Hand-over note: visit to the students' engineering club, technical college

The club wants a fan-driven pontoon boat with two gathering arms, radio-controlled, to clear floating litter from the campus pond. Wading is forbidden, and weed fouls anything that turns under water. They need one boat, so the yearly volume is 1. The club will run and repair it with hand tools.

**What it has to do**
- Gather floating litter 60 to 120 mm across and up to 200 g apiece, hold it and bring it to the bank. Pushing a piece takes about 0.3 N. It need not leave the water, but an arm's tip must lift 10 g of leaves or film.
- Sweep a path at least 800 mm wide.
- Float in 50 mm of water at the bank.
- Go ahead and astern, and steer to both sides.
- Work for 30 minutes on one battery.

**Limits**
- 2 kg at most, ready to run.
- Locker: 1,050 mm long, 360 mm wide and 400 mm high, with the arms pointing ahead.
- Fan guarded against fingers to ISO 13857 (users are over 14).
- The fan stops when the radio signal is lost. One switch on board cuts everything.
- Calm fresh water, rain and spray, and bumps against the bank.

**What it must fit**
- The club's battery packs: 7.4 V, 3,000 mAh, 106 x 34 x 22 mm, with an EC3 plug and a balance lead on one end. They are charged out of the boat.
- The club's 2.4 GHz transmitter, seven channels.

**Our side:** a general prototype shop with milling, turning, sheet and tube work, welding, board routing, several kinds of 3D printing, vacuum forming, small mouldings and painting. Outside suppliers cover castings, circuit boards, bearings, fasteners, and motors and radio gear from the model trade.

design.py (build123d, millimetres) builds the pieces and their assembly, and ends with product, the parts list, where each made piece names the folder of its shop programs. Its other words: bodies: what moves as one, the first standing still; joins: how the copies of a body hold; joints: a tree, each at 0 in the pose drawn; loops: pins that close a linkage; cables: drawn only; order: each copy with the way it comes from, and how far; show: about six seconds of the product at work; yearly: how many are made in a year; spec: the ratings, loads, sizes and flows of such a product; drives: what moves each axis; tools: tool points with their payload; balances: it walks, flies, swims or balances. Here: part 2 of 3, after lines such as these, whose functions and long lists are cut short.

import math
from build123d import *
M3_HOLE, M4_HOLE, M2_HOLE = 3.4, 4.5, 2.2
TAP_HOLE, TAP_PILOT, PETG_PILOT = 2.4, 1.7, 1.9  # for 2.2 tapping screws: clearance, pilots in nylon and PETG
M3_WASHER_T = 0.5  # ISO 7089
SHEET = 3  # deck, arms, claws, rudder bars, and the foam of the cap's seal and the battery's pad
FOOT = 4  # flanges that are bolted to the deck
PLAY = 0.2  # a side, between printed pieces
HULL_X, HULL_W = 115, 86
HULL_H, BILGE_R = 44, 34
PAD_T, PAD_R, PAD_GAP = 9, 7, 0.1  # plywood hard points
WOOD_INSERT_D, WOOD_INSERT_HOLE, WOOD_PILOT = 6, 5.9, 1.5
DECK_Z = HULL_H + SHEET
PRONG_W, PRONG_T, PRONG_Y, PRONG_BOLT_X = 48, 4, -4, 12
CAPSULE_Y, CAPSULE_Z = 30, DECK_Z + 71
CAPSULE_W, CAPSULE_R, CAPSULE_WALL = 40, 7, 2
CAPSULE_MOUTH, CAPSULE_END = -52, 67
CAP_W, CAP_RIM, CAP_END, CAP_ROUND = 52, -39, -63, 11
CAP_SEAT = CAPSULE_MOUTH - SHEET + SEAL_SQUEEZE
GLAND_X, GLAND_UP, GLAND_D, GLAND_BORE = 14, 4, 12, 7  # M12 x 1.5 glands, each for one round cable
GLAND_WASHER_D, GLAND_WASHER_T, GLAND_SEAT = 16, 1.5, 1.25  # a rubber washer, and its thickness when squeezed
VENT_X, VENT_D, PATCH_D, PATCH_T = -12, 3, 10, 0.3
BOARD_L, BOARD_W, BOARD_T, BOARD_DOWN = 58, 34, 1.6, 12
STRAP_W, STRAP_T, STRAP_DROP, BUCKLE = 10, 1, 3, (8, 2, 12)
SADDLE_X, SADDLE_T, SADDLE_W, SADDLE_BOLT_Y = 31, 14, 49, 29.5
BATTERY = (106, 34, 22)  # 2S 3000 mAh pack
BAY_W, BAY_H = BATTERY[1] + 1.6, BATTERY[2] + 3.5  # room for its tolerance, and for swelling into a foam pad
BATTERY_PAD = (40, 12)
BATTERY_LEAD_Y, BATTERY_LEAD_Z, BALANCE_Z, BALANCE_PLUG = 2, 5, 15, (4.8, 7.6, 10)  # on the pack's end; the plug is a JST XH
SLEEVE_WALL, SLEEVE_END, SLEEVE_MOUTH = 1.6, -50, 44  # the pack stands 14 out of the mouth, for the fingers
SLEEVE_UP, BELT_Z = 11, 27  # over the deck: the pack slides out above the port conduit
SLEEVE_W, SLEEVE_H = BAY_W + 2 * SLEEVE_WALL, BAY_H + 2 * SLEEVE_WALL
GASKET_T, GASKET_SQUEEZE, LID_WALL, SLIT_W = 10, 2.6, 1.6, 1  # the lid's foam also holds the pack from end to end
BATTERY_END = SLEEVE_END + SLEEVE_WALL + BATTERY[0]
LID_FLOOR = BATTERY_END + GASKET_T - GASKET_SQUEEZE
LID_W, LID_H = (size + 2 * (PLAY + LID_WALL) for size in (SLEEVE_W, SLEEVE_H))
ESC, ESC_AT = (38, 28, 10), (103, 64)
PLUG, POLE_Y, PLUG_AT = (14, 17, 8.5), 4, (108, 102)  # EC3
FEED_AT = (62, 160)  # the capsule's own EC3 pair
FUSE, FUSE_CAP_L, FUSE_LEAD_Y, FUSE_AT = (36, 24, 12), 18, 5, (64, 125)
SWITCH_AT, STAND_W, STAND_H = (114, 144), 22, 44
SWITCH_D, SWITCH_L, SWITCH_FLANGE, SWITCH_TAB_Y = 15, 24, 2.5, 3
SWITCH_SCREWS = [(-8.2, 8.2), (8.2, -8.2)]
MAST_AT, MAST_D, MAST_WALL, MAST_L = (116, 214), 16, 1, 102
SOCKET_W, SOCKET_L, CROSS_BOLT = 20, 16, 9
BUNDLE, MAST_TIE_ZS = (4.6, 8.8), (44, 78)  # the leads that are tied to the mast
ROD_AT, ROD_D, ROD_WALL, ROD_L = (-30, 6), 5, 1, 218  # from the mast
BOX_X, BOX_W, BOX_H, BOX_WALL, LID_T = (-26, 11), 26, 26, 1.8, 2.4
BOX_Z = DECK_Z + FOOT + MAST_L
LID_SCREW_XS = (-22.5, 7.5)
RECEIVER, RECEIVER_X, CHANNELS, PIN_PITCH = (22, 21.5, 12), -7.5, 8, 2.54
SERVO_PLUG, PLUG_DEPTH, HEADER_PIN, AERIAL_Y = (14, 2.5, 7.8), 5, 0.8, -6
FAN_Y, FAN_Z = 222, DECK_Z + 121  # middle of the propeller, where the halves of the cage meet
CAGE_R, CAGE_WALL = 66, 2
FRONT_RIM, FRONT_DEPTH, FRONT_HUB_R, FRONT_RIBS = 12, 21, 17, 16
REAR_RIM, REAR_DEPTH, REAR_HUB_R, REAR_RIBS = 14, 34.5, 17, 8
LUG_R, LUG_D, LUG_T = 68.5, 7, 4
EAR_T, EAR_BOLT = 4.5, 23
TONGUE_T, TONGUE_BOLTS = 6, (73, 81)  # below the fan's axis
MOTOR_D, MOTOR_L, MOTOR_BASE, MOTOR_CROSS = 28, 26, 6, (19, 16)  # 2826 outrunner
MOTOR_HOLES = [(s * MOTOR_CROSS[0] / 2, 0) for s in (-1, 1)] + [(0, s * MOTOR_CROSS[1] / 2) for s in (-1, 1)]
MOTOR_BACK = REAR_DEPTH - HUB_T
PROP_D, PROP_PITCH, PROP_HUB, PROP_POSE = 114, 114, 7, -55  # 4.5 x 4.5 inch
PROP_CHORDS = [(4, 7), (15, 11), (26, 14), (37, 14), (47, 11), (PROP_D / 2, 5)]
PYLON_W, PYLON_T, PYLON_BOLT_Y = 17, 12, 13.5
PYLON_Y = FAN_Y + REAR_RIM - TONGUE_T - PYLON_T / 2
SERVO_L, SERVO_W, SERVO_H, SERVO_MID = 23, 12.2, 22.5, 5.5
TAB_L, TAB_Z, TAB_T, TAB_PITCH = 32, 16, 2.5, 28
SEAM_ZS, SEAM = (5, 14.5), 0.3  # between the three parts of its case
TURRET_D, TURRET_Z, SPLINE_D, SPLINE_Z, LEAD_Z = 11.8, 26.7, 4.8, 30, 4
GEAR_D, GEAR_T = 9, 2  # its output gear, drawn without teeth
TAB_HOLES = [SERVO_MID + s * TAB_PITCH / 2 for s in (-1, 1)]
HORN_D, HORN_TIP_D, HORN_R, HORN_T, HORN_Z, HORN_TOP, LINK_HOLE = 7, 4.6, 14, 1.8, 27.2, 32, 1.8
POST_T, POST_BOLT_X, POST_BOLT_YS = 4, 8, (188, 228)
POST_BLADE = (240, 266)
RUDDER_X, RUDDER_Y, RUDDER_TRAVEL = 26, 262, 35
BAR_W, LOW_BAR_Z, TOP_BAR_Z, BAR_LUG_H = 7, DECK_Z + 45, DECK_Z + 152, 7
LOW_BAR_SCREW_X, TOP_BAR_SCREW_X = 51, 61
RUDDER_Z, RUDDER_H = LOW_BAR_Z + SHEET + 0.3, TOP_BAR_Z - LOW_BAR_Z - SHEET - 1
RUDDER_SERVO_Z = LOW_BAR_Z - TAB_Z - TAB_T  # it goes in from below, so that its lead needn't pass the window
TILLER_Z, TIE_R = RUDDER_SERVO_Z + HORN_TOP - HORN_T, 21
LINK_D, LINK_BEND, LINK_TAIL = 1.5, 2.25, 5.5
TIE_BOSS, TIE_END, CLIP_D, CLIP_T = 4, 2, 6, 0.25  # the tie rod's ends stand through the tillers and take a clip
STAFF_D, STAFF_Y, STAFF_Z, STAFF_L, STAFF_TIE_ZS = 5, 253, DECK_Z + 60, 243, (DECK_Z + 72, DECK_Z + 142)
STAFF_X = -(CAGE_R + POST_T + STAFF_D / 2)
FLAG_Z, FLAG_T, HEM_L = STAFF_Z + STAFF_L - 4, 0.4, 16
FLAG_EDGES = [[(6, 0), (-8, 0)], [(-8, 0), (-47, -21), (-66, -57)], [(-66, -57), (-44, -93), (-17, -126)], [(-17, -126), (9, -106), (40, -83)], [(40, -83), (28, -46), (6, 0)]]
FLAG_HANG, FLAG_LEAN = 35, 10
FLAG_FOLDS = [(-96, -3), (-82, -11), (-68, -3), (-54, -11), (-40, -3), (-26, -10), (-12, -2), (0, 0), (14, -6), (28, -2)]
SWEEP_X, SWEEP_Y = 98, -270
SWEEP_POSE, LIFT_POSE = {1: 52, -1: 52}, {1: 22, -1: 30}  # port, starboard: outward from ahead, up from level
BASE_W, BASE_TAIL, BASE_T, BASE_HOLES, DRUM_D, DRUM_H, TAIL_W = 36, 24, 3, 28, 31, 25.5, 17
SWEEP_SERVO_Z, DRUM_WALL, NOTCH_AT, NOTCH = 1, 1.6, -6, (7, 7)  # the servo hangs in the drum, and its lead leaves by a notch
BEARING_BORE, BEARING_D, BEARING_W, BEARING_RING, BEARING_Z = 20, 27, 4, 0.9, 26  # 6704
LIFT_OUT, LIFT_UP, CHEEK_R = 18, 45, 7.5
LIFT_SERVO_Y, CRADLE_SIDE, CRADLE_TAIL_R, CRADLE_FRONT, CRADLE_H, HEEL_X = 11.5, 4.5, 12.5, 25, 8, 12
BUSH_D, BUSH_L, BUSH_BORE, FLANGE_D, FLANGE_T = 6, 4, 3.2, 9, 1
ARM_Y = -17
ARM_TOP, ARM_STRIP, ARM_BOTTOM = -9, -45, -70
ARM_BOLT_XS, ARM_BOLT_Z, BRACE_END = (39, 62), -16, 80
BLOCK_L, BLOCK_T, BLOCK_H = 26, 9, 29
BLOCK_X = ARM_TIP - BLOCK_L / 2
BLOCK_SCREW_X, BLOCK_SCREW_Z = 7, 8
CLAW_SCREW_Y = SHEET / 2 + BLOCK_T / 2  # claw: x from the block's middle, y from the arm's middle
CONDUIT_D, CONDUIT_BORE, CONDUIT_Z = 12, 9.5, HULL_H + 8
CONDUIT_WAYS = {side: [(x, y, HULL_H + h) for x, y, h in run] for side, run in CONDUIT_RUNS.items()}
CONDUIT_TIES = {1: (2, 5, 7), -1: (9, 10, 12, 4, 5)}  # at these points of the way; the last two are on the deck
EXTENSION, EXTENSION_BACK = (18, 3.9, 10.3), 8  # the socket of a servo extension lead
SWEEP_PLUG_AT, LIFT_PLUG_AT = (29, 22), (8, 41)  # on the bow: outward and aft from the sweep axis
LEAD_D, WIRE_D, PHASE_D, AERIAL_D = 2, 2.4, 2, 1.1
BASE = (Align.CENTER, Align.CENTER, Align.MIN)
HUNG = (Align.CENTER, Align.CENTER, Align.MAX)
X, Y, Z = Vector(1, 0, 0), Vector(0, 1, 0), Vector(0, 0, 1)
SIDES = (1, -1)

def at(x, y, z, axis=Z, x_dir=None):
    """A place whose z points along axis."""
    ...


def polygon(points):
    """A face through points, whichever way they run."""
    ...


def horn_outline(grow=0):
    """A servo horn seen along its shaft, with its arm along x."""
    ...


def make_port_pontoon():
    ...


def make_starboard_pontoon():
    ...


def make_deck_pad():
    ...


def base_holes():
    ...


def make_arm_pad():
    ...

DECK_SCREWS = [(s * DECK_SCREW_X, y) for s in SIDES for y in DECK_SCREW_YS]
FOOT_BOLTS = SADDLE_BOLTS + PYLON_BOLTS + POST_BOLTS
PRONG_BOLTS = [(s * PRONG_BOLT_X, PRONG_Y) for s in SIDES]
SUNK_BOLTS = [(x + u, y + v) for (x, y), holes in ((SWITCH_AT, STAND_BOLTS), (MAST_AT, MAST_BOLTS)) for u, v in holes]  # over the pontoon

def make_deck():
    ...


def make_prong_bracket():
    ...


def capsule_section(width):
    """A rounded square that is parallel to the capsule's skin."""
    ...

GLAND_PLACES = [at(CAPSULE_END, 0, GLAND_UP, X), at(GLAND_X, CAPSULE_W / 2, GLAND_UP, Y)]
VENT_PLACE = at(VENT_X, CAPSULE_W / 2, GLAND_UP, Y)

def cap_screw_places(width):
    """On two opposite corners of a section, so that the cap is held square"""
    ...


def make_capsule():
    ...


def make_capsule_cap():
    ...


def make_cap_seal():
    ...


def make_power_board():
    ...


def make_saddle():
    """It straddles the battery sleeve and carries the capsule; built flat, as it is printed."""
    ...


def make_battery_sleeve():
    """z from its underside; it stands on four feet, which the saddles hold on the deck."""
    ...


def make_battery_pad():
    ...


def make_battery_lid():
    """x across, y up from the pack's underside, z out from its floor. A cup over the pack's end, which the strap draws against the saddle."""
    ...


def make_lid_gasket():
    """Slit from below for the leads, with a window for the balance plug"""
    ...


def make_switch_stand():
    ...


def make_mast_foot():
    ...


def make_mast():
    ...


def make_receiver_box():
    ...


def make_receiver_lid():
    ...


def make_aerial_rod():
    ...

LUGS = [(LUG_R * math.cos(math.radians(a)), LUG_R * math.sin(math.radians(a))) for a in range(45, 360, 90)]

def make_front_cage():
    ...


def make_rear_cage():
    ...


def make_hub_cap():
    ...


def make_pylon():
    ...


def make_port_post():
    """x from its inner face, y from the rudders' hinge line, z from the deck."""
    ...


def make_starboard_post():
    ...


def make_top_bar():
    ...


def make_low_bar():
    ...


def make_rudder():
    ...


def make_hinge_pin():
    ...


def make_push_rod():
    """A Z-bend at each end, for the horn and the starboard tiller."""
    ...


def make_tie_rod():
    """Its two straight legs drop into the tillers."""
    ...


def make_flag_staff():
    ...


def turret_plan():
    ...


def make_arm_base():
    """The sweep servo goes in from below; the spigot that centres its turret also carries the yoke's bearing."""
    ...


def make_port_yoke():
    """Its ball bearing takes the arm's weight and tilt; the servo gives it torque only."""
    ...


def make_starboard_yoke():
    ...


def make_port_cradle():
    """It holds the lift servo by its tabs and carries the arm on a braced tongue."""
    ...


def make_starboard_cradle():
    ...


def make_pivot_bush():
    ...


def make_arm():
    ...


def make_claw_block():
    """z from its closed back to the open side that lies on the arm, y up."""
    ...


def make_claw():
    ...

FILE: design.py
# ======== Bought units


def make_servo_case():
    with BuildPart() as case:
        with Locations((SERVO_MID, 0, 0)):
            Box(SERVO_L, SERVO_W, SERVO_H, align=BASE)
        fillet(case.edges().filter_by(Axis.Z), 0.8)
        for z in SEAM_ZS:
            with BuildSketch(Plane.XY.offset(z)):
                with Locations((SERVO_MID, 0)):
                    Rectangle(SERVO_L + 1, SERVO_W + 1)
                    RectangleRounded(SERVO_L - SEAM, SERVO_W - SEAM, 0.8, mode=Mode.SUBTRACT)
            extrude(amount=SEAM, mode=Mode.SUBTRACT)
        with BuildSketch(Plane.XY.offset(TAB_Z)):
            with Locations((SERVO_MID, 0)):
                RectangleRounded(TAB_L, SERVO_W, 0.8)
            with Locations([(x, 0) for x in TAB_HOLES]):
                Circle(1.15, mode=Mode.SUBTRACT)
        extrude(amount=TAB_T)
        extrude(Pos(0, 0, SERVO_H) * turret_plan(), TURRET_Z - SERVO_H)
        with Locations((0, 0, TURRET_Z)):
            Hole(SPLINE_D / 2 + 0.04, TURRET_Z - SERVO_H)
        with Locations((0, 0, SERVO_H + GEAR_T / 2)):
            Cylinder(GEAR_D / 2 + 0.1, GEAR_T + 0.1, mode=Mode.SUBTRACT)
    return case.part


def make_servo_output():
    with BuildPart() as output:
        with Locations((0, 0, SPLINE_Z)):
            Cylinder(SPLINE_D / 2, SPLINE_Z - SERVO_H, align=HUNG)
            Hole(1, 5)
        with Locations((0, 0, SERVO_H)):
            Cylinder(GEAR_D / 2, GEAR_T, align=BASE)
    return output.part


def make_servo_horn():
    with BuildPart() as horn:
        extrude(Pos(0, 0, HORN_TOP) * horn_outline(), -HORN_T)
        with Locations((0, 0, HORN_Z)):
            Cylinder(HORN_D / 2, HORN_TOP - HORN_Z, align=BASE)
            Cylinder(SPLINE_D / 2 - 0.02, SPLINE_Z - HORN_Z, align=BASE, mode=Mode.SUBTRACT)
        with Locations((0, 0, HORN_TOP)):
            Hole(M2_HOLE / 2, HORN_TOP - HORN_Z)
        with Locations([(HORN_R - k * 3, 0, HORN_TOP) for k in (1, 2)]):
            Hole(0.6, HORN_T)
        with Locations((HORN_R, 0, HORN_TOP)):  # sold at 1.2 like the others, and drilled out
            Hole(LINK_HOLE / 2, HORN_T)
    return horn.part


def make_motor_stator():
    """z forward from its mounting face."""
    with BuildPart() as stator:
        Cylinder(MOTOR_D / 2, MOTOR_BASE, align=BASE)
        chamfer(stator.edges().sort_by(Axis.Z)[0], 1)
        Cylinder(MOTOR_D / 2 - 3, MOTOR_L - 4, align=BASE)
        with Locations(MOTOR_HOLES):
            Cylinder(1.5, 5, align=BASE, mode=Mode.SUBTRACT)
        Hole(1.6)
    return stator.part


def make_motor_rotor():
    seat = MOTOR_BACK - PROP_HUB / 2
    with BuildPart() as rotor:
        with Locations((0, 0, MOTOR_BASE + 0.5)):
            Cylinder(MOTOR_D / 2, MOTOR_L - MOTOR_BASE - 0.5, align=BASE)
        chamfer(rotor.edges().sort_by(Axis.Z)[-1], 2)
        Cylinder(MOTOR_D / 2 - 2.7, MOTOR_L - 3.9, align=BASE, mode=Mode.SUBTRACT)
        with Locations((0, 0, 1)):
            Cylinder(3.17 / 2, MOTOR_L - 1, align=BASE)
        with Locations((0, 0, MOTOR_L)):
            Cylinder(6, seat - MOTOR_L, align=BASE)
        with Locations((0, 0, seat)):
            Cylinder(2.5, PROP_HUB + 10, align=BASE)
    return rotor.part


def make_propeller():
    """Right-handed; its cambered faces and leading edges lie toward +z, the way it pulls."""
    with BuildPart() as propeller:
        for r, chord in PROP_CHORDS:
            twist = min(math.degrees(math.atan(PROP_PITCH / (2 * math.pi * r))), 34)
            half = 1.3 - 0.9 * r / (PROP_D / 2)
            with BuildSketch(Plane.YZ.offset(r).rotated((twist, 0, 0))):
                with BuildLine():
                    nose, tail = (chord / 2, 0), (-chord / 2, 0)
                    ThreePointArc(nose, (0, 1.6 * half), tail)
                    ThreePointArc(tail, (0, -0.4 * half), nose)
                make_face()
        blade = loft(mode=Mode.PRIVATE)
        Cylinder(6.5, PROP_HUB)
        with PolarLocations(0, 2):
            add(blade)
        Hole(2.55)
    return propeller.part


def rounded_box(size, radius):
    with BuildPart() as box:
        Box(*size, align=BASE)
        fillet(box.edges().filter_by(Axis.X), radius)
    return box.part


def make_battery():
    """x from the end where its leads leave."""
    thick, long, wide = BALANCE_PLUG
    with BuildPart() as pack:
        add(Pos(-BATTERY[0] / 2, 0, 0) * rounded_box(BATTERY, 2.5))
        with BuildSketch(Plane.XY.offset(BALANCE_Z)):
            add(polygon([(0, -9), (3, -9), (5, -7), (5, 0), (3.6, 0), (3.6, -6.4), (2.4, -7.6), (0, -7.6)]))
        extrude(amount=0.3 * wide, both=True)
        with Locations((4.3, long / 2, BALANCE_Z)):
            Box(thick, long, wide)
    return pack.part


def make_fuse_holder():
    """Both leads leave at +x; the cap over the fuse pulls off toward -x."""
    with BuildPart() as holder:
        add(rounded_box(FUSE, 3))
        with BuildSketch(Plane.YZ.offset(FUSE_CAP_L - FUSE[0] / 2)):
            with Locations((0, FUSE[2] / 2)):
                Rectangle(FUSE[1] + 1, FUSE[2] + 1)
                RectangleRounded(FUSE[1] - 1, FUSE[2] - 1, 2.5, mode=Mode.SUBTRACT)
        extrude(amount=0.6, mode=Mode.SUBTRACT)
    return holder.part


def make_speed_controller():
    with BuildPart() as controller:
        add(rounded_box(ESC, 1.5))
        with Locations([(0, k * 4, ESC[2]) for k in range(-2, 3)]):
            Box(ESC[0] - 8, 2, 2.5, align=HUNG, mode=Mode.SUBTRACT)
    return controller.part


def plug_noses():
    """The round nose (minus) and the flat nose (plus) that key an EC3 pair."""
    with BuildSketch(Plane.YZ) as noses:
        with Locations((-POLE_Y, PLUG[2] / 2)):
            Circle(3)
        with Locations((POLE_Y, PLUG[2] / 2)):
            RectangleRounded(6, 6, 1)
    return noses.sketch


def make_battery_socket():
    with BuildPart() as socket:
        add(Pos(PLUG[0] / 2, 0, 0) * rounded_box(PLUG, 2))
        extrude(plug_noses(), 7, mode=Mode.SUBTRACT)
    return socket.part


def make_battery_plug():
    with BuildPart() as plug:
        add(Pos(-PLUG[0] / 2, 0, 0) * rounded_box(PLUG, 2))
        extrude(plug_noses(), 7)
    return plug.part


def make_main_switch():
    with BuildPart() as switch:
        with BuildSketch():
            RectangleRounded(STAND_W, STAND_W, 3)
            with Locations(SWITCH_SCREWS):
                Circle(TAP_HOLE / 2, mode=Mode.SUBTRACT)
        extrude(amount=SWITCH_FLANGE)
        Cylinder(SWITCH_D / 2, SWITCH_L, align=HUNG)
        with Locations([(0, s * SWITCH_TAB_Y, -SWITCH_L) for s in SIDES]):
            Box(4.8, 1, 3, align=HUNG)
        with Locations((0, 0, SWITCH_FLANGE)):
            Hole(3.05, 8)
        with Locations((0, 0, SWITCH_FLANGE - 8)):  # the contact rotor's room
            Cylinder(5.05, 2.3, align=BASE, mode=Mode.SUBTRACT)
    return switch.part


def make_switch_knob():
    with BuildPart() as knob:
        with Locations((0, 0, SWITCH_FLANGE + PLAY)):
            Cylinder(9, 15, align=BASE)
        fillet(knob.edges().sort_by(Axis.Z)[-1], 2)
        with Locations([(0, s * 8.5, SWITCH_FLANGE + 10) for s in SIDES]):
            Box(20, 9, 10, align=BASE, mode=Mode.SUBTRACT)
        with Locations((0, 0, SWITCH_FLANGE + PLAY)):
            Cylinder(3, 8, align=HUNG)
        with Locations((0, 0, SWITCH_FLANGE + PLAY - 8)):  # the contact rotor
            Cylinder(5, 2, align=BASE)
    return knob.part


def make_receiver():
    with BuildPart() as receiver:
        add(rounded_box(RECEIVER, 1))
        with Locations((RECEIVER[0] / 2, 0, RECEIVER[2] / 2)):
            Box(2 * PLUG_DEPTH, CHANNELS * PIN_PITCH, SERVO_PLUG[2], mode=Mode.SUBTRACT)
        with BuildSketch(Plane((RECEIVER[0] / 2 - PLUG_DEPTH, 0, RECEIVER[2] / 2), x_dir=Y, z_dir=X)):
            with GridLocations(PIN_PITCH, PIN_PITCH, CHANNELS, 3):
                Circle(HEADER_PIN / 2)
        extrude(amount=PLUG_DEPTH)
    return receiver.part


def make_servo_plug():
    with BuildPart() as plug:
        Box(*SERVO_PLUG, align=(Align.MIN, Align.CENTER, Align.CENTER))
        chamfer(plug.edges().filter_by(Axis.X).group_by(Axis.Y)[0], 0.5)
        with BuildSketch(Plane.YZ):
            with GridLocations(0, PIN_PITCH, 1, 3):
                Circle(HEADER_PIN / 2)
        extrude(amount=PLUG_DEPTH + 1, mode=Mode.SUBTRACT)
    return plug.part


def make_extension_socket():
    """It shrouds a servo plug that stands at the same origin."""
    with BuildPart() as socket:
        with Locations((-EXTENSION_BACK, 0, 0)):
            Box(*EXTENSION, align=(Align.MIN, Align.CENTER, Align.CENTER))
        Box(EXTENSION[0], SERVO_PLUG[1] + 0.1, SERVO_PLUG[2] + 0.1, align=(Align.MIN, Align.CENTER, Align.CENTER), mode=Mode.SUBTRACT)
        with BuildSketch(Plane.YZ):
            with GridLocations(0, PIN_PITCH, 1, 3):
                Circle(HEADER_PIN / 2)
        extrude(amount=PLUG_DEPTH)
    return socket.part


def make_gland():
    """Drawn open; its dome closes the seal on the cable's sheath"""
    with BuildPart() as gland:
        with Locations((0, 0, 3.5)):
            Cylinder(GLAND_D / 2, 2, align=BASE)
        with Locations((0, 0, 5.5)):
            Cylinder(8.3, 16.5, align=BASE)
        fillet(gland.edges().sort_by(Axis.Z)[-1], 3)
        with BuildSketch():
            RegularPolygon(7.5, 6, major_radius=False)
        extrude(amount=3.5)
        Cylinder(GLAND_D / 2, 8, align=HUNG)
        Hole(GLAND_BORE / 2)
    return gland.part


def band(outline, thickness, width):
    """A strap or tie that is drawn tight round an outline."""
    with BuildPart() as strap:
        with BuildSketch():
            add(outline)
            offset(amount=thickness)
            add(outline, mode=Mode.SUBTRACT)
        extrude(amount=width / 2, both=True)
    return strap.part


def make_capsule_strap():
    with BuildSketch() as outline:
        add(capsule_section(CAPSULE_W))
        Rectangle(CAPSULE_W, CAPSULE_W / 2 + STRAP_DROP, align=(Align.CENTER, Align.MAX))
    with BuildPart() as strap:
        add(band(outline.sketch, STRAP_T, STRAP_W))
        with Locations((0, CAPSULE_W / 2, 0)):
            Box(*BUCKLE, align=(Align.CENTER, Align.MIN, Align.CENTER))
    return strap.part


def make_battery_strap():
    """Round the sleeve's end, both saddles and the lid."""
    reach = SADDLE_X + SADDLE_T / 2
    half = [(SLEEVE_END, SLEEVE_W / 2), (-reach, SADDLE_W / 2), (reach, SADDLE_W / 2), (LID_FLOOR + LID_T, LID_W / 2)]
    return band(polygon(half + [(x, -y) for x, y in half[::-1]]), STRAP_T, STRAP_W)


def make_mast_tie():
    """Round the mast and the leads on its port side."""
    r = MAST_D / 2 + 0.03
    half = [(0.3 * r, 0.95 * r), (r + BUNDLE[0], BUNDLE[1] / 2)]
    with BuildSketch() as outline:
        Circle(r)
        add(polygon(half + [(x, -y) for x, y in half[::-1]]))
    return band(outline.sketch, 0.8, 2.5)


def make_staff_tie():
    """From the staff's axis, round the starboard post."""
    r, (front, back) = STAFF_D / 2, (y - STAFF_Y for y in POST_BLADE)
    return band(polygon([(-r, -1), (r, front), (r + POST_T, front), (r + POST_T, back), (r, back), (-r, 1)]), 0.8, 2.5)


def make_flag():
    hang, lean = math.radians(FLAG_HANG), math.radians(FLAG_LEAN)
    folds = Plane((0, -STAFF_D / 2 - FLAG_T, 0), x_dir=(math.cos(hang), 0, math.sin(hang)), z_dir=(-math.sin(hang), 0, math.cos(hang)))
    with BuildPart() as flag:
        with BuildSketch(folds):
            with BuildLine():
                faces = [Spline([(x, y + s * FLAG_T / 2) for x, y in FLAG_FOLDS]) for s in SIDES]
                Line(faces[0] @ 0, faces[1] @ 0)
                Line(faces[0] @ 1, faces[1] @ 1)
            make_face()
        extrude(amount=140, dir=-folds.z_dir - Y * math.tan(lean), both=True)
        with BuildSketch(Plane.XZ):
            with BuildLine():
                for edge in FLAG_EDGES:
                    Spline(edge)
            make_face()
        extrude(amount=60, both=True, mode=Mode.INTERSECT)
        with Locations((0, 0, 1)):  # the hem round the staff
            Cylinder(STAFF_D / 2 + 3 * FLAG_T, HEM_L, align=HUNG)
        Hole(STAFF_D / 2 + 0.05)
    return flag.part


def headings(points):
    """The direction at each point of a fair way through them."""
    p = [Vector(q) for q in points]
    steps = [(b - a).normalized() for a, b in zip(p, p[1:])]
    return [(a + b).normalized() for a, b in zip([steps[0], *steps], [*steps, steps[-1]])]


def conduit_headings(side):
    return [Vector(h.X, h.Y, 0).normalized() if p[2] in (CONDUIT_Z, CONDUIT_Z + SHEET) else h for p, h in zip(CONDUIT_WAYS[side], headings(CONDUIT_WAYS[side]))]


def conduit_path(side):
    return Edge.make_spline([Vector(p) for p in CONDUIT_WAYS[side]], conduit_headings(side))


def conduit(side):
    path = conduit_path(side)  # its corrugations are drawn smooth
    with BuildPart() as hose:
        with BuildSketch(Plane(path @ 0, z_dir=path % 0)):
            Circle(CONDUIT_D / 2)
            Circle(CONDUIT_BORE / 2, mode=Mode.SUBTRACT)
        sweep(path=path)
    return hose.part


def make_port_conduit():
    return conduit(1)


def make_starboard_conduit():
    return conduit(-1)


def make_conduit_tie():
    """A cable tie on its adhesive pad; z along the conduit, y up."""
    with BuildPart() as tie:
        Cylinder(CONDUIT_D / 2 + 0.9, 3)
        with Locations((0, HULL_H - CONDUIT_Z, 0)):
            Box(10, 1.6, 10, align=(Align.CENTER, Align.MIN, Align.CENTER))
        with Locations(Rot(0, 0, 35) * Pos(0, CONDUIT_D / 2 + 1.5, 0)):
            Box(4, 3, 4)
        Hole(CONDUIT_D / 2 + 0.03)
    return tie.part


# ======== Standard parts


def screw(d, length, head_d, head_h, hex_key=None, pointed=False):
    with BuildPart() as part:
        Cylinder(head_d / 2, head_h, align=BASE)
        fillet(part.edges().sort_by(Axis.Z)[-1], head_h * (0.8 if hex_key else 0.55))
        Cylinder(d / 2, length - (0.8 * d if pointed else 0), align=HUNG)
        if pointed:
            with Locations((0, 0, -length)):
                Cone(0.1 * d, d / 2, 0.8 * d, align=BASE)
        with BuildSketch(Plane.XY.offset(head_h)):
            if hex_key:
                RegularPolygon(hex_key / 2, 6, major_radius=False)
            else:
                Rectangle(head_d / 2, head_d / 8)
                Rectangle(head_d / 8, head_d / 2)
        extrude(amount=-0.6 * head_h, mode=Mode.SUBTRACT)
    return part.part


def button_screw(d, length):
    """ISO 7380"""
    return screw(d, length, 1.9 * d, 0.55 * d, {3: 2, 4: 2.5}[d])


def pan_screw(length):
    """ISO 7045 M2"""
    return screw(2, length, 4, 1.6)


def tapping_screw(d, length):
    return screw(d, length, round(1.9 * d, 1), round(0.83 * d, 1), pointed=True)


def sunk_screw(length):
    """ISO 10642 M3"""
    with BuildPart() as part:
        Cylinder(1.5, length, align=HUNG)
        Cone(1.5, 3.36, 1.86, align=HUNG)
        with BuildSketch():
            RegularPolygon(1, 6, major_radius=False)
        extrude(amount=-1.2, mode=Mode.SUBTRACT)
    return part.part


def nut(d, flats, height, locking=0):
    with BuildPart() as part:
        with BuildSketch():
            RegularPolygon(flats / 2, 6, major_radius=False)
        extrude(amount=height)
        if locking:
            Cylinder(0.47 * flats, locking, align=BASE)
        Hole(d / 2)
    return part.part


def ring(bore, outside, height, align=BASE):
    with BuildPart() as part:
        Cylinder(outside / 2, height, align=align)
        Hole(bore / 2)
    return part.part


# ======== Places

DECK = Pos(0, 0, DECK_Z)
FAN = at(0, FAN_Y, FAN_Z, Y)
MOTOR = FAN * at(0, 0, MOTOR_BACK, -Z)
CAPSULE = Pos(0, CAPSULE_Y, CAPSULE_Z)
BOARD = CAPSULE * Pos(CAPSULE_MOUTH, 0, -BOARD_DOWN)
SLEEVE = DECK * Pos(0, CAPSULE_Y, SLEEVE_UP)
PACK = SLEEVE * Pos(BATTERY_END, 0, SLEEVE_WALL)
LID = SLEEVE * at(LID_FLOOR, 0, SLEEVE_WALL, X)
GLANDS = [CAPSULE * place * Pos(0, 0, GLAND_SEAT) for place in GLAND_PLACES]
BATTERY_PAIR, FEED_PAIR, FUSE_HOLDER = DECK * Pos(*PLUG_AT), DECK * Pos(*FEED_AT) * Rot(0, 0, 180), DECK * Pos(*FUSE_AT)
MAST = DECK * Pos(*MAST_AT)
SWITCH = Pos(*SWITCH_AT, DECK_Z + STAND_H)
BOX = Pos(*MAST_AT, BOX_Z)
RUDDER_SERVO = Pos(0, RUDDER_Y, RUDDER_SERVO_Z)
HEAD = {s: Pos(s * SWEEP_X, SWEEP_Y, HULL_H) for s in SIDES}
TOWER = {s: HEAD[s] * Rot(0, 0, 90) for s in SIDES}
YOKE = {s: HEAD[s] * Rot(0, 0, s * SWEEP_POSE[s] - 90) for s in SIDES}
ARM = {s: YOKE[s] * Pos(LIFT_OUT, 0, LIFT_UP) * Rot(0, -LIFT_POSE[s], 0) for s in SIDES}
SWEEP_SERVO = {s: TOWER[s] * Pos(0, 0, SWEEP_SERVO_Z) for s in SIDES}
SWEEP_HORN = {s: YOKE[s] * at(0, 0, SWEEP_SERVO_Z, Z, -X) for s in SIDES}
LIFT_SERVO = {s: ARM[s] * at(0, s * LIFT_SERVO_Y, 0, Y * -s) for s in SIDES}
LIFT_HORN = {s: YOKE[s] * at(LIFT_OUT, s * LIFT_SERVO_Y, LIFT_UP, Y * -s, -X) for s in SIDES}
PIVOT = {s: ARM[s] * at(0, s * (LIFT_SERVO_Y + CRADLE_SIDE), 0, Y * s) for s in SIDES}
CLAW_Z = ARM_BOTTOM + BLOCK_H
CLAW = {s: ARM[s] * at(BLOCK_X, s * ARM_Y, CLAW_Z + (SHEET if s < 0 else 0), Z * s) for s in SIDES}
SERVO_CASES = [*SWEEP_SERVO.values(), *LIFT_SERVO.values(), RUDDER_SERVO]
SERVO_HORNS = [*SWEEP_HORN.values(), *LIFT_HORN.values(), RUDDER_SERVO * Rot(0, 0, 90)]
CHANNEL_PLACES = [BOX * Pos(RECEIVER_X + RECEIVER[0] / 2 - PLUG_DEPTH, (k - (CHANNELS - 1) / 2) * PIN_PITCH, BOX_WALL + RECEIVER[2] / 2) for k in range(CHANNELS)]
BOW_PLUGS = [  # sweep, lift; port, then starboard
    HEAD[s] * at(s * x, y, EXTENSION[1] / 2, ahead.cross(Z), ahead) for s in SIDES for (x, y), ahead in ((SWEEP_PLUG_AT, -Y), (LIFT_PLUG_AT, X * -s))
]
TIE_PLACES = [at(*CONDUIT_WAYS[s][k], h, Z.cross(h)) for s in SIDES for k in CONDUIT_TIES[s] for h in [conduit_headings(s)[k]]]
LINK_Z = TILLER_Z + HORN_T / 2

if __name__ == "__main__":
    deck_pad, arm_pad, saddle, rudder, hinge_pin = make_deck_pad(), make_arm_pad(), make_saddle(), make_rudder(), make_hinge_pin()
    arm_base, bush, arm, block, claw = make_arm_base(), make_pivot_bush(), make_arm(), make_claw_block(), make_claw()
    servo_case, servo_output, horn, servo_plug, gland = make_servo_case(), make_servo_output(), make_servo_horn(), make_servo_plug(), make_gland()
    strap, staff_tie, conduit_tie, mast_tie = make_capsule_strap(), make_staff_tie(), make_conduit_tie(), make_mast_tie()
    ec3_plug, ec3_socket, extension_socket = make_battery_plug(), make_battery_socket(), make_extension_socket()
    m3 = {length: button_screw(3, length) for length in (8, 12, 14, 25)}
    m2 = {length: pan_screw(length) for length in (6, 8)}
    m4, sunk, big_tap, horn_tap = button_screw(4, 12), sunk_screw(12), tapping_screw(2.9, 9.5), tapping_screw(1.7, 6)
    cap_tap, servo_tap, small_tap = (tapping_screw(2.2, length) for length in (6.5, 8, 9.5))
    m3_nut, m2_nut, gland_nut = nut(3, 5.5, 2.4, 4), nut(2, 4, 1.6), nut(GLAND_D, 15, 4)
    washer, wood_insert, insert = ring(4.3, 12, 1), ring(4, WOOD_INSERT_D, 8, HUNG), ring(3, 4, 4, HUNG)
    m3_washer, gland_washer, clip = ring(3.2, 7, M3_WASHER_T), ring(GLAND_D, GLAND_WASHER_D, GLAND_WASHER_T), ring(LINK_D - 0.04, CLIP_D, CLIP_T, HUNG)
    inner_ring, outer_ring = ring(BEARING_BORE, BEARING_BORE + 2 * BEARING_RING, BEARING_W), ring(BEARING_BORE + 2 * BEARING_RING + 0.1, BEARING_D, BEARING_W)
    cross_bolts = [at(*MAST_AT, z, X) for z in (DECK_Z + FOOT + CROSS_BOLT, BOX_Z - CROSS_BOLT)]

    assembly = Compound(children=[
        Pos(HULL_X, 0, 0) * make_port_pontoon(),  # Port pontoon-1
        Pos(-HULL_X, 0, 0) * make_starboard_pontoon(),  # Starboard pontoon-1
        *[Pos(x, y, HULL_H - PAD_T) * deck_pad for x, y in DECK_SCREWS],  # Deck pad
        *[Pos(x, y, HULL_H) * wood_insert for x, y in DECK_SCREWS],  # Pad insert
        *[HEAD[s] * Pos(0, 0, -PAD_T) * arm_pad for s in SIDES],  # Arm pad
        Pos(0, 0, HULL_H) * make_deck(),  # Deck-1
        *[Pos(x, y, DECK_Z) * washer for x, y in DECK_SCREWS],  # Deck washer
        *[Pos(x, y, DECK_Z + 1) * m4 for x, y in DECK_SCREWS],  # Deck screw
        Pos(0, PRONG_Y, HULL_H) * make_prong_bracket(),  # Prong bracket-1
        *[Pos(x, y, DECK_Z) * m3[12] for x, y in PRONG_BOLTS],  # Prong bolt
        *[at(x, y, HULL_H - FOOT, -Z) * m3_nut for x, y in PRONG_BOLTS],  # Prong nut
        *[Pos(x, y, DECK_Z + FOOT) * m3[12] for x, y in FOOT_BOLTS],  # Foot bolt
        *[at(x, y, HULL_H, -Z) * m3_nut for x, y in FOOT_BOLTS],  # Foot nut
        *[at(x, y, HULL_H + 0.04, -Z) * sunk for x, y in SUNK_BOLTS],  # Sunk bolt
        *[Pos(x, y, DECK_Z + FOOT) * m3_nut for x, y in SUNK_BOLTS],  # Sunk bolt nut
        SLEEVE * make_battery_sleeve(),  # Battery sleeve-1
        SLEEVE * Pos(SLEEVE_MOUTH - BATTERY_PAD[0] / 2 - 5, 0, SLEEVE_WALL + BAY_H - SHEET) * make_battery_pad(),  # Battery pad-1
        PACK * make_battery(),  # Battery-1
        LID * make_battery_lid(),  # Battery lid-1
        LID * Pos(0, 0, -GASKET_T) * make_lid_gasket(),  # Lid gasket-1
        DECK * Pos(0, CAPSULE_Y, BELT_Z) * make_battery_strap(),  # Battery strap-1
        *[at(s * SADDLE_X, CAPSULE_Y, DECK_Z, X) * saddle for s in SIDES],  # Saddle
        CAPSULE * make_capsule(),  # Capsule-1
        CAPSULE * make_capsule_cap(),  # Capsule cap-1
        CAPSULE * at(CAP_SEAT, 0, 0, X) * make_cap_seal(),  # Cap seal-1
        *[CAPSULE * place * cap_tap for place in cap_screw_places(CAP_W)],  # Cap screw
        CAPSULE * VENT_PLACE * Cylinder(PATCH_D / 2, PATCH_T, align=BASE),  # Vent patch-1
        *[place * gland for place in GLANDS],  # Gland
        *[CAPSULE * place * gland_washer for place in GLAND_PLACES],  # Gland washer
        *[CAPSULE * place * at(0, 0, -CAPSULE_WALL, -Z) * gland_nut for place in GLAND_PLACES],  # Gland nut
        BOARD * make_power_board(),  # Power board-1
        *[CAPSULE * at(s * SADDLE_X, 0, 0, X) * strap for s in SIDES],  # Capsule strap
        Pos(*ESC_AT, DECK_Z) * make_speed_controller(),  # Speed controller-1
        BATTERY_PAIR * ec3_socket,  # Battery socket-1
        BATTERY_PAIR * ec3_plug,  # Battery plug-1
        FUSE_HOLDER * make_fuse_holder(),  # Fuse holder-1
        FEED_PAIR * ec3_plug,  # Feed plug-1
        FEED_PAIR * ec3_socket,  # Feed socket-1
        Pos(*SWITCH_AT, DECK_Z) * make_switch_stand(),  # Switch stand-1
        SWITCH * make_main_switch(),  # Main switch-1
        SWITCH * make_switch_knob(),  # Switch knob-1
        *[SWITCH * Pos(x, y, SWITCH_FLANGE) * small_tap for x, y in SWITCH_SCREWS],  # Switch screw
        MAST * make_mast_foot(),  # Mast foot-1
        MAST * Pos(0, 0, FOOT) * make_mast(),  # Mast-1
        *[MAST * Pos(0, 0, z) * mast_tie for z in MAST_TIE_ZS],  # Mast tie
        *[place * Pos(0, 0, SOCKET_W / 2) * m3[25] for place in cross_bolts],  # Mast bolt
        *[place * at(0, 0, -SOCKET_W / 2, -Z) * m3_nut for place in cross_bolts],  # Mast nut
        BOX * make_receiver_box(),  # Receiver box-1
        BOX * Pos(RECEIVER_X, 0, BOX_WALL) * make_receiver(),  # Receiver-1
        *[place * servo_plug for place in CHANNEL_PLACES + BOW_PLUGS],  # Servo plug
        *[place * extension_socket for place in BOW_PLUGS],  # Extension socket
        BOX * Pos(0, 0, BOX_H) * make_receiver_lid(),  # Receiver lid-1
        *[BOX * Pos(x, 0, BOX_H + LID_T) * small_tap for x in LID_SCREW_XS],  # Lid screw
        Pos(*MAST_AT, DECK_Z + FOOT) * Pos(*ROD_AT) * make_aerial_rod(),  # Aerial rod-1
        Pos(0, PYLON_Y, DECK_Z) * make_pylon(),  # Pylon-1
        FAN * make_rear_cage(),  # Rear cage-1
        *[FAN * at(0, y, REAR_RIM - TONGUE_T - PYLON_T, -Z) * m3[25] for y in TONGUE_BOLTS],  # Pylon bolt

        *[FAN * Pos(0, y, REAR_RIM) * m3_nut for y in TONGUE_BOLTS],  # Pylon nut
        *[FAN * at(s * (CAGE_R + POST_T), 0, EAR_BOLT, X * s) * m3[14] for s in SIDES],  # Ear bolt
        *[FAN * at(s * (CAGE_R - EAR_T), 0, EAR_BOLT, X * -s) * m3_nut for s in SIDES],  # Ear nut
        MOTOR * make_motor_stator(),  # Motor stator-1
        MOTOR * make_motor_rotor(),  # Motor rotor-1
        *[FAN * Pos(x, y, REAR_DEPTH) * m3_washer for x, y in MOTOR_HOLES],  # Motor washer
        *[FAN * Pos(x, y, REAR_DEPTH + M3_WASHER_T) * m3[8] for x, y in MOTOR_HOLES],  # Motor screw
        FAN * Rot(0, 0, PROP_POSE) * at(0, 0, 0, -Z) * make_propeller(),  # Propeller-1
        FAN * at(0, 0, -PROP_HUB / 2, -Z) * nut(5, 8, 2.5),  # Propeller nut-1
        FAN * at(0, 0, -PROP_HUB / 2 - 2.5, -Z) * nut(5, 8, 4.7, 6.2),  # Propeller locknut-1
        FAN * make_front_cage(),  # Front cage-1
        FAN * at(0, 0, -FRONT_DEPTH, -Z) * make_hub_cap(),  # Hub cap-1
        *[FAN * at(x, y, -LUG_T, -Z) * small_tap for x, y in LUGS],  # Cage screw
        Pos(CAGE_R, RUDDER_Y, DECK_Z) * make_port_post(),  # Port post-1
        Pos(-CAGE_R, RUDDER_Y, DECK_Z) * make_starboard_post(),  # Starboard post-1
        Pos(0, RUDDER_Y, LOW_BAR_Z) * make_low_bar(),  # Low bar-1
        Pos(0, RUDDER_Y, TOP_BAR_Z) * make_top_bar(),  # Top bar-1
        *[Pos(s * x, RUDDER_Y, z + SHEET) * small_tap for x, z in ((LOW_BAR_SCREW_X, LOW_BAR_Z), (TOP_BAR_SCREW_X, TOP_BAR_Z)) for s in SIDES],  # Bar screw
        *[Pos(s * RUDDER_X, RUDDER_Y, RUDDER_Z) * rudder for s in SIDES],  # Rudder
        *[at(s * RUDDER_X, RUDDER_Y, TOP_BAR_Z + SHEET, Z, X * s) * hinge_pin for s in SIDES],  # Hinge pin
        Pos(-RUDDER_X, RUDDER_Y + HORN_R, LINK_Z) * make_push_rod(),  # Push rod-1
        Pos(-RUDDER_X, RUDDER_Y + TIE_R, LINK_Z) * make_tie_rod(),  # Tie rod-1
        *[Pos(s * RUDDER_X, RUDDER_Y + TIE_R, LINK_Z - TIE_BOSS / 2 - PLAY) * clip for s in SIDES],  # Rod clip
        *[RUDDER_SERVO * Pos(x, 0, TAB_Z + TAB_T + SHEET) * m2[8] for x in TAB_HOLES],  # Rudder servo bolt
        *[RUDDER_SERVO * at(x, 0, TAB_Z, -Z, Y) * m2_nut for x in TAB_HOLES],  # Rudder servo nut
        Pos(STAFF_X, STAFF_Y, STAFF_Z) * make_flag_staff(),  # Flag staff-1
        *[Pos(STAFF_X, STAFF_Y, z) * staff_tie for z in STAFF_TIE_ZS],  # Staff tie
        Pos(STAFF_X, STAFF_Y, FLAG_Z) * make_flag(),  # Flag-1
        *[place * servo_case for place in SERVO_CASES[:4]],  # Servo case
        *[place * servo_output for place in SERVO_HORNS[:4]],  # Servo output
        SERVO_CASES[4] * servo_case,  # Steering servo case-1
        SERVO_HORNS[4] * servo_output,  # Steering servo output-1
        *[place * horn for place in SERVO_HORNS[:2]],  # Sweep horn
        *[place * horn for place in SERVO_HORNS[2:]],  # Servo horn
        *[place * Pos(0, 0, HORN_TOP) * m2[6] for place in SERVO_HORNS],  # Horn screw
        *[TOWER[s] * arm_base for s in SIDES],  # Arm base
        *[TOWER[s] * Pos(x, y, BASE_T) * small_tap for s in SIDES for x, y in base_holes()],  # Base screw
        *[SWEEP_SERVO[s] * at(x, 0, TAB_Z, -Z) * servo_tap for s in SIDES for x in TAB_HOLES],  # Sweep servo screw
        *[TOWER[s] * Pos(0, 0, BEARING_Z) * inner_ring for s in SIDES],  # Bearing inner ring
        *[YOKE[s] * Pos(0, 0, BEARING_Z) * outer_ring for s in SIDES],  # Bearing outer ring
        YOKE[1] * make_port_yoke(),  # Port yoke-1
        YOKE[-1] * make_starboard_yoke(),  # Starboard yoke-1
        *[LIFT_HORN[s] * Pos(HORN_R, 0, HORN_TOP) * horn_tap for s in SIDES],  # Horn tip screw
        ARM[1] * make_port_cradle(),  # Port cradle-1
        ARM[-1] * make_starboard_cradle(),  # Starboard cradle-1
        *[LIFT_SERVO[s] * Pos(x, 0, TAB_Z + TAB_T) * small_tap for s in SIDES for x in TAB_HOLES],  # Lift servo screw
        *[PIVOT[s] * insert for s in SIDES],  # Pivot insert
        *[PIVOT[s] * bush for s in SIDES],  # Pivot bush
        *[PIVOT[s] * Pos(0, 0, BUSH_L + FLANGE_T) * m3[8] for s in SIDES],  # Pivot screw
        *[ARM[s] * at(0, s * ARM_Y + SHEET / 2, 0, -Y) * arm for s in SIDES],  # Arm
        *[ARM[s] * at(x, s * (ARM_Y - SHEET / 2), ARM_BOLT_Z, Y * -s) * m3[12] for s in SIDES for x in ARM_BOLT_XS],  # Arm bolt
        *[ARM[s] * at(x, s * (ARM_Y + SHEET / 2 + 3), ARM_BOLT_Z, Y * s) * m3_nut for s in SIDES for x in ARM_BOLT_XS],  # Arm nut
        *[ARM[s] * at(BLOCK_X, s * (ARM_Y + SHEET / 2 + BLOCK_T), ARM_BOTTOM, Y * -s, X * s) * block for s in SIDES],  # Claw block
        *[ARM[s] * at(BLOCK_X + t * BLOCK_SCREW_X, s * (ARM_Y - SHEET / 2), ARM_BOTTOM + BLOCK_SCREW_Z, Y * -s) * big_tap for s in SIDES for t in SIDES],  # Block screw
        *[CLAW[s] * claw for s in SIDES],  # Claw
        *[ARM[s] * Pos(BLOCK_X + t * BLOCK_SCREW_X, s * (ARM_Y + CLAW_SCREW_Y), CLAW_Z + SHEET) * big_tap for s in SIDES for t in SIDES],  # Claw screw
        Location() * make_port_conduit(),  # Port conduit-1
        Location() * make_starboard_conduit(),  # Starboard conduit-1
        *[place * conduit_tie for place in TIE_PLACES],  # Conduit tie
    ])


# ======== The product


def spot(place, x=0, y=0, z=0):
    return [round(v, 3) for v in (place * Pos(x, y, z)).position]


def way(place, v):
    return [round(c, 5) for c in (place * Pos(v)).position - place.position]


def copies(piece, *numbers):
    return [f"{piece}-{n}" for n in numbers]


def pair(piece, n):
    """The two copies that arm n has of a piece."""
    return copies(piece, 2 * n - 1, 2 * n)


def made(folder, material, finish):
    return {"folder": folder, "material": material, "finish": finish}


def bought(name, finish, material, grams, **more):
    return {"bought": name, "finish": finish, "material": material, "grams": grams, **more}


def fastener(name, finish="stainless steel"):
    return {"bought": name, "finish": finish, "material": "stainless steel 304"}


def thread(male, d, pitch, start, end):
    return {"male": male, "d": d, "pitch": pitch, "from": list(start), "to": list(end)}


def put(names, source, travel=30):
    return {"put": [names] if isinstance(names, str) else names, "from": [round(v, 5) for v in source], "travel": travel}


def laid(names, how):
    return {"put": [names] if isinstance(names, str) else names, "in_place": how}


def cable(d, colour, *stations):
    """A station is a point on the hull, or (body, point, direction)."""
    full = [s if isinstance(s[0], str) else ("hull", s, None) for s in stations]
    fair = headings([tuple(s[1]) for s in full])
    return {"d": d, "finish": f"{colour} rubber", "through": [[body, [round(v, 2) for v in point], [round(v, 3) for v in given or h]] for (body, point, given), h in zip(full, fair)]}


def aimed(place, point, direction, body="hull"):
    return (body, spot(place, *point), tuple(way(place, Vector(direction).normalized())))


def backward(stations):
    return [(body, point, tuple(-v for v in direction)) for body, point, direction in stations[::-1]]


def over_deck(*points):
    return [spot(DECK, *p) for p in points]


def from_channel(k):
    """From a plug of the receiver, in a slack bow, down through the mast's upper tie."""
    x, y = MAST_D / 2 + (k % 2 + 0.55) * BUNDLE[0] / 2.1, (k // 2 - 1.5) * BUNDLE[1] / 4.1
    bow = aimed(BOX, (21 + 2 * (k % 2), 1.8 * y, -3), (0, -0.05 * y, -1))
    return [aimed(CHANNEL_PLACES[k], (SERVO_PLUG[0], 0, 0), X), bow, *[aimed(MAST, (x, y, MAST_TIE_ZS[1] + z), -Z) for z in (3, -3)]]


def down_mast(y):
    """A lead that goes on through the lower tie."""
    return [aimed(MAST, (MAST_D / 2 + LEAD_D / 2, y, MAST_TIE_ZS[0] + z), -Z) for z in (3, -3)]


def in_conduit(side, lane):
    path = conduit_path(side)
    count = round(path.length / 25)
    return [aimed(Location(), path @ (k / count) + Z.cross(path % (k / count)).normalized() * lane, path % (k / count)) for k in range(count + 1)]


def out_of_gland(k):
    return [aimed(GLANDS[k], (0, 0, z), Z) for z in (-10, 22)]


def pole(place, half, sign):
    """Where a wire leaves an EC3 pair. Plus is the flat nose's pole in both halves."""
    out = {"plug": -1, "socket": 1}[half]
    return aimed(place, (out * PLUG[0], sign * POLE_Y, PLUG[2] / 2), X * out)


def into(station):
    return backward([station])[0]


def on_controller(end, y):
    return aimed(DECK, (ESC_AT[0] + end * ESC[0] / 2, ESC_AT[1] + y, ESC[2] / 2), X * end)


def on_fuse(side):
    return aimed(FUSE_HOLDER, (FUSE[0] / 2, side * FUSE_LEAD_Y, FUSE[2] / 2), X)


def from_switch(tab, out):
    """Down from a tab, and out through one side of the stand."""
    return [aimed(SWITCH, (out, tab * SWITCH_TAB_Y, -SWITCH_L - 3), -Z), aimed(SWITCH, (out * STAND_W / 2, tab * SWITCH_TAB_Y, 8 - STAND_H), X * out)]


ARMS = [(1, 1, "port", "Port"), (-1, 2, "starboard", "Starboard")]
BLACK, WHITE = "#15161a plastic", "#e6e6ea plastic"
PLUS, MINUS = 1, -1
ARM_SERVO = "high-torque micro servo 23 x 12 mm, coreless motor, steel gears 380:1, two ball bearings, 5 V 1 A stalled, 0.45 N m, sealed, three-core lead"
STEERING_SERVO = "micro servo 23 x 12 mm, metal gears 280:1, 5 V 0.7 A stalled, 0.2 N m, sealed, three-core lead"
SPLINE_THREAD = [thread(False, 2, 0.4, (0, 0, SPLINE_Z), (0, 0, SPLINE_Z - 5))]
HORN = "single servo horn for a 4.8 mm spline"
BEARING = "stainless ball bearing 6704-2RS, 20 x 27 x 4"
OUTRUNNER = "brushless outrunner motor 2826, 1900 rpm/V, 7.4 V 15 A, two ball bearings, M5 propeller shaft"
MAIN_SWITCH = "rotary battery switch 30 A 24 V, on-off with detents, splash-proof"

pieces = {
    "Port pontoon": made("port_pontoon", "foam", "#c4122f paint"),  # rigid closed-cell board
    "Starboard pontoon": made("starboard_pontoon", "foam", "#c4122f paint"),
    "Deck pad": made("deck_pad", "plywood", "#c4122f paint"),
    "Arm pad": made("arm_pad", "plywood", "#c4122f paint"),
    "Deck": made("deck", "ABS", BLACK),
    "Prong bracket": made("prong_bracket", "PA12", BLACK),
    "Battery sleeve": made("battery_sleeve", "PETG", "#2b2c31 plastic"),
    "Battery lid": made("battery_lid", "PETG", BLACK),
    "Lid gasket": made("lid_gasket", "foam", "black rubber"),  # soft closed-cell sheet
    "Battery pad": made("battery_pad", "foam", "black rubber"),  # the same
    "Saddle": made("saddle", "PETG", BLACK),
    "Capsule": made("capsule", "PA12", "#e6e6ea paint"),
    "Capsule cap": made("capsule_cap", "PA12", "#e6e6ea paint"),
    "Cap seal": made("cap_seal", "foam", "black rubber"),  # soft closed-cell sheet
    "Power board": made("power_board", "FR4", "green"),
    "Switch stand": made("switch_stand", "PETG", BLACK),
    "Mast foot": made("mast_foot", "PETG", BLACK),
    "Mast": made("mast", "aluminium 6063-T6", "black paint"),
    "Receiver box": made("receiver_box", "PA12", "#45443c plastic"),
    "Receiver lid": made("receiver_lid", "PETG", "#c9cad2 plastic"),
    "Aerial rod": made("aerial_rod", "PVC", "#c2566a plastic"),
    "Pylon": made("pylon", "PETG", BLACK),
    "Rear cage": made("rear_cage", "PA12", BLACK),
    "Front cage": made("front_cage", "PA12", BLACK),
    "Hub cap": made("hub_cap", "aluminium 6061-T6", "aluminium"),
    "Port post": made("port_post", "PA12", BLACK),
    "Starboard post": made("starboard_post", "PA12", BLACK),
    "Low bar": made("low_bar", "ABS", BLACK),
    "Top bar": made("top_bar", "ABS", BLACK),
    "Rudder": made("rudder", "PA12", BLACK),
    "Hinge pin": made("hinge_pin", "stainless steel 304", "stainless steel"),
    "Push rod": made("push_rod", "stainless steel 304", "stainless steel"),
    "Tie rod": made("tie_rod", "stainless steel 304", "stainless steel"),
    "Flag staff": made("flag_staff", "beech", "black paint"),
    "Arm base": made("arm_base", "PA12", BLACK),
    "Port yoke": made("port_yoke", "PA12", BLACK),
    "Starboard yoke": made("starboard_yoke", "PA12", BLACK),
    "Port cradle": made("port_cradle", "PA12", BLACK),
    "Starboard cradle": made("starboard_cradle", "PA12", BLACK),
    "Pivot bush": made("pivot_bush", "brass C360", "brass"),
    "Arm": made("arm", "ABS", BLACK),
    "Claw block": made("claw_block", "PETG", BLACK),
    "Claw": made("claw", "ABS", BLACK),
    "Servo case": bought(ARM_SERVO, "#2238b8 plastic", "ABS", 18),
    "Servo output": bought(ARM_SERVO, "stainless steel", "stainless steel 304", 1, threads=SPLINE_THREAD),
    "Steering servo case": bought(STEERING_SERVO, "#2238b8 plastic", "ABS", 12),
    "Steering servo output": bought(STEERING_SERVO, "brass", "brass C360", 1, threads=SPLINE_THREAD),
    "Servo horn": bought(HORN, WHITE, "PA6", 0.3),
    "Sweep horn": bought(HORN, BLACK, "PA6", 0.3),
    "Bearing inner ring": bought(BEARING, "stainless steel", "stainless steel 420", 2),
    "Bearing outer ring": bought(BEARING, "stainless steel", "stainless steel 420", 3.5),  # with the balls and seals
    "Motor stator": bought(OUTRUNNER, "blackened steel", "aluminium 6061-T6", 28, threads=[thread(False, 3, 0.5, (x, y, 0), (x, y, 5)) for x, y in MOTOR_HOLES]),
    "Motor rotor": bought(OUTRUNNER, "#55565e paint", "aluminium 6061-T6", 24, threads=[thread(True, 5, 0.8, (0, 0, MOTOR_BACK + PROP_HUB / 2 + 10), (0, 0, MOTOR_BACK))]),
    "Propeller": bought("two-blade air propeller 4.5 x 4.5 inch, 5 mm bore", "#24243a plastic", "PA6-GF30", 4),
    "Battery": bought("lithium polymer battery pack 2S 7.4 V 3000 mAh 25C, with 14 AWG leads and a JST XH balance lead", "#3a3d55 plastic", "PVC", 175),
    "Battery plug": bought("EC3 plug 60 A, on the battery's leads", "#2c35c0 plastic", "PA6", 3),
    "Battery socket": bought("EC3 socket 60 A", "#2c35c0 plastic", "PA6", 3),
    "Feed plug": bought("EC3 plug 60 A", "#2c35c0 plastic", "PA6", 3),
    "Feed socket": bought("EC3 socket 60 A", "#2c35c0 plastic", "PA6", 3),
    "Fuse holder": bought("splash-proof in-line fuse holder with a 20 A mini blade fuse", BLACK, "PVC", 9),
    "Speed controller": bought("brushless speed controller 30 A 2S without BEC, reversing, waterproof, sockets for the motor's bullet plugs, arms at zero throttle, low-voltage cut-off at 3.3 V a cell", "#343b4c paint", "aluminium 6063-T6", 32),
    "Main switch": bought(MAIN_SWITCH, BLACK, "PA6", 14),
    "Switch knob": bought(MAIN_SWITCH, "#1458b0 plastic", "PA6", 3),
    "Receiver": bought("seven-channel 2.4 GHz radio receiver 5 V 50 mA, coated, with failsafe", BLACK, "ABS", 7),
    "Servo plug": bought("keyed three-pin servo plug, 2.54 pitch, 3 A", BLACK, "PA6", 0.4),
    "Extension socket": bought("keyed three-pin socket of a servo extension lead, 3 A, packed with silicone grease", BLACK, "PA6", 0.6),
    "Gland": bought("cable gland M12 x 1.5, IP68, for a round cable of 3.5 to 7", BLACK, "PA6", 3.5, threads=[thread(True, GLAND_D, 1.5, (0, 0, 0), (0, 0, -8))]),
    "Gland nut": bought("gland locknut M12 x 1.5", BLACK, "PA6", 0.5, threads=[thread(False, GLAND_D, 1.5, (0, 0, 0), (0, 0, 4))]),
    "Gland washer": bought("gland sealing washer M12, 12 x 16 x 1.5", "black rubber", "rubber EPDM", 0.2),
    "Vent patch": bought("self-adhesive ePTFE vent membrane 10 mm", WHITE, "fabric", 0.05),
    "Capsule strap": bought("hook-and-loop strap 10 mm", BLACK, "fabric", 1),
    "Battery strap": bought("hook-and-loop strap 10 mm, long", BLACK, "fabric", 2),
    "Staff tie": bought("cable tie 2.5 mm", BLACK, "PA6", 0.2),
    "Mast tie": bought("cable tie 2.5 mm", BLACK, "PA6", 0.2),
    "Conduit tie": bought("cable tie 3 mm on an adhesive pad", BLACK, "PA6", 0.5),
    "Port conduit": bought("split cable conduit 12 mm, 410 long", "#1b1c24 plastic", "PP", 12, flexible=True),
    "Starboard conduit": bought("split cable conduit 12 mm, 580 long", "#1b1c24 plastic", "PP", 17, flexible=True),
    "Flag": bought("small cloth flag with a hem", "#b0405e", "fabric", 2),
    "Pad insert": bought("knurled brass insert for wood M4 x 8", "brass", "brass C360", 1, threads=[thread(False, 4, 0.7, (0, 0, 0), (0, 0, -8))]),
    "Deck washer": bought("large washer ISO 7093 M4", "stainless steel", "stainless steel 304", 0.8),
    "Rod clip": bought("toothed push-on retaining washer for a 1.5 mm shaft", "stainless steel", "stainless steel 304", 0.05),
    "Horn tip screw": bought("servo horn tapping screw 1.7 x 6", "stainless steel", "stainless steel 304", 0.1, threads=[thread(True, 1.7, -0.6, (0, 0, 0), (0, 0, -6))]),
    "Pivot insert": {"bought": "INSERT M3x4"},
    "Deck screw": fastener("ISO7380 M4x12"),
    "Propeller nut": fastener("ISO4035 M5"),
    "Propeller locknut": fastener("ISO7040 M5"),
    "Horn screw": fastener("ISO7045 M2x6"),
    "Rudder servo bolt": fastener("ISO7045 M2x8"),
    "Rudder servo nut": fastener("ISO4032 M2"),
    "Pivot screw": fastener("ISO7380 M3x8"),
    "Motor screw": fastener("ISO7380 M3x8"),
    "Motor washer": fastener("ISO7089 M3"),
    "Sunk bolt": fastener("ISO10642 M3x12"),
    "Sweep servo screw": fastener("TAPPING 2.2x8"),
    "Cap screw": fastener("TAPPING 2.2x6.5"),
    "Ear bolt": fastener("ISO7380 M3x14", "blackened steel"),
    **{name: fastener("ISO7380 M3x12", "blackened steel") for name in ("Prong bolt", "Foot bolt", "Arm bolt")},
    **{name: fastener("ISO7380 M3x25", "blackened steel") for name in ("Mast bolt", "Pylon bolt")},
    **{name: fastener("ISO10511 M3", "blackened steel") for name in ("Prong nut", "Foot nut", "Sunk bolt nut", "Mast nut", "Pylon nut", "Ear nut", "Arm nut")},
    **{name: fastener("TAPPING 2.2x9.5") for name in ("Lid screw", "Base screw", "Lift servo screw")},
    **{name: fastener("TAPPING 2.2x9.5", "blackened steel") for name in ("Switch screw", "Cage screw", "Bar screw")},
    **{name: fastener("TAPPING 2.9x9.5", "blackened steel") for name in ("Block screw", "Claw screw")},
}

# Screws that have no locknut and run in metal (deck, motor, horns, pivots, rudder servo) have a nylon patch and go in dry, to spare the ABS

bodies = {
    "hull": ["Deck-1"],
    "fan": ["Motor rotor-1", "Propeller-1", "Propeller nut-1", "Propeller locknut-1"],
    "steering horn": ["Steering servo output-1", "Servo horn-3", "Horn screw-5"],
    "push rod": ["Push rod-1"],
    "starboard rudder": ["Rudder-2"],
    "tie rod": ["Tie rod-1", "Rod clip-1", "Rod clip-2"],
    "port rudder": ["Rudder-1"],
    "knob": ["Switch knob-1"],
}
joints = [
    {"name": "fan", "type": "hinge", "on": "hull", "moves": "fan", "at": spot(MOTOR), "axis": [0, -1, 0]},  # counter-clockwise from ahead, it blows aft over the rudders
    {"name": "steering", "type": "hinge", "on": "hull", "moves": "steering horn", "at": spot(RUDDER_SERVO, z=TURRET_Z), "axis": [0, 0, 1], "range": [-RUDDER_TRAVEL, RUDDER_TRAVEL]},
    {"name": "push rod", "type": "hinge", "on": "steering horn", "moves": "push rod", "at": [0, RUDDER_Y + HORN_R, LINK_Z], "axis": [0, 0, 1]},
    {"name": "starboard rudder", "type": "hinge", "on": "hull", "moves": "starboard rudder", "at": [-RUDDER_X, RUDDER_Y, LINK_Z], "axis": [0, 0, 1]},
    {"name": "tie rod", "type": "hinge", "on": "starboard rudder", "moves": "tie rod", "at": [-RUDDER_X, RUDDER_Y + TIE_R, LINK_Z], "axis": [0, 0, 1]},
    {"name": "port rudder", "type": "hinge", "on": "hull", "moves": "port rudder", "at": [RUDDER_X, RUDDER_Y, LINK_Z], "axis": [0, 0, 1]},
    {"name": "main switch", "type": "hinge", "on": "hull", "moves": "knob", "at": spot(SWITCH), "axis": [0, 0, 1], "range": [0, 90], "holds_by": ["Main switch-1", "Switch knob-1"]},  # its own detents
]
# A servo is rated at a quarter of its stall torque, which it holds for good.
# Lift asks 0.064 N m, and 0.096 with its payload; sweep asks 0.103 to herd and about 0.005 for its bearing.
ARM_RATING = {"rated": 0.11, "peak": 0.45, "brake": False}
drives = [
    {"joint": "fan", "by": ["Motor stator-1", "Motor rotor-1"], "rated": 0.04, "peak": 0.075, "speed": 66000, "brake": False},
    {"joint": "steering", "by": ["Steering servo case-1", "Steering servo output-1"], "rated": 0.05, "peak": 0.2, "speed": 500, "brake": False},
]
joins = [
    *[[f"Deck pad-{n}", "Port pontoon-1" if n <= 3 else "Starboard pontoon-1", "glue"] for n in range(1, 7)],
    *[[f"Pad insert-{n}", f"Deck pad-{n}", "press"] for n in range(1, 7)],  # drawn at the root of its knurl, and set in epoxy
    *[[f"Conduit tie-{n}", "Port pontoon-1" if n <= 3 else "Starboard pontoon-1" if n <= 6 else "Deck-1", "glue"] for n in range(1, 9)],
    *[[f"Conduit tie-{n}", "Port conduit-1" if n <= 3 else "Starboard conduit-1", "tie"] for n in range(1, 9)],
    *[[f"Mast tie-{n}", "Mast-1", "tie"] for n in (1, 2)],
    *[[f"{horn}-{n}", f"Servo output-{n + k}", "press"] for horn, k in (("Sweep horn", 0), ("Servo horn", 2)) for n in (1, 2)],  # pushed on a spline that is drawn smooth, and screwed
    ["Servo horn-3", "Steering servo output-1", "press"],
    *[[f"Servo plug-{n + 1}", "Receiver-1", "press"] for n in range(CHANNELS)],  # these and the next are held by their sprung contacts
    *[[f"Servo plug-{CHANNELS + n}", f"Extension socket-{n}", "press"] for n in range(1, 5)],
    ["Battery plug-1", "Battery socket-1", "press"],
    ["Feed socket-1", "Feed plug-1", "press"],
    *[[f"Capsule strap-{n}", other, "tie"] for n in (1, 2) for other in ("Capsule-1", f"Saddle-{n}")],
    *[[f"Staff tie-{n}", other, "tie"] for n in (1, 2) for other in ("Flag staff-1", "Starboard post-1")],
    *[[f"Hinge pin-{n}", "Top bar-1", "glue"] for n in (1, 2)],
    *[[f"Rod clip-{n}", "Tie rod-1", "press"] for n in (1, 2)],
    *[["Battery strap-1", other, "tie"] for other in ("Battery sleeve-1", "Battery lid-1")],
    ["Lid gasket-1", "Battery lid-1", "glue"],
    ["Battery pad-1", "Battery sleeve-1", "glue"],
    ["Cap seal-1", "Capsule cap-1", "glue"],
    ["Vent patch-1", "Capsule-1", "glue"],
    *[[name, "Deck-1", "glue"] for name in ("Battery socket-1", "Feed plug-1", "Fuse holder-1", "Speed controller-1")],  # these and the next are stuck with waterproof foam tape
    *[[f"Extension socket-{n}", "Port pontoon-1" if n <= 2 else "Starboard pontoon-1", "glue"] for n in range(1, 5)],
    ["Receiver-1", "Receiver box-1", "glue"],
    ["Aerial rod-1", "Mast foot-1", "glue"],
    ["Hub cap-1", "Front cage-1", "glue"],
    ["Flag-1", "Flag staff-1", "glue"],
]
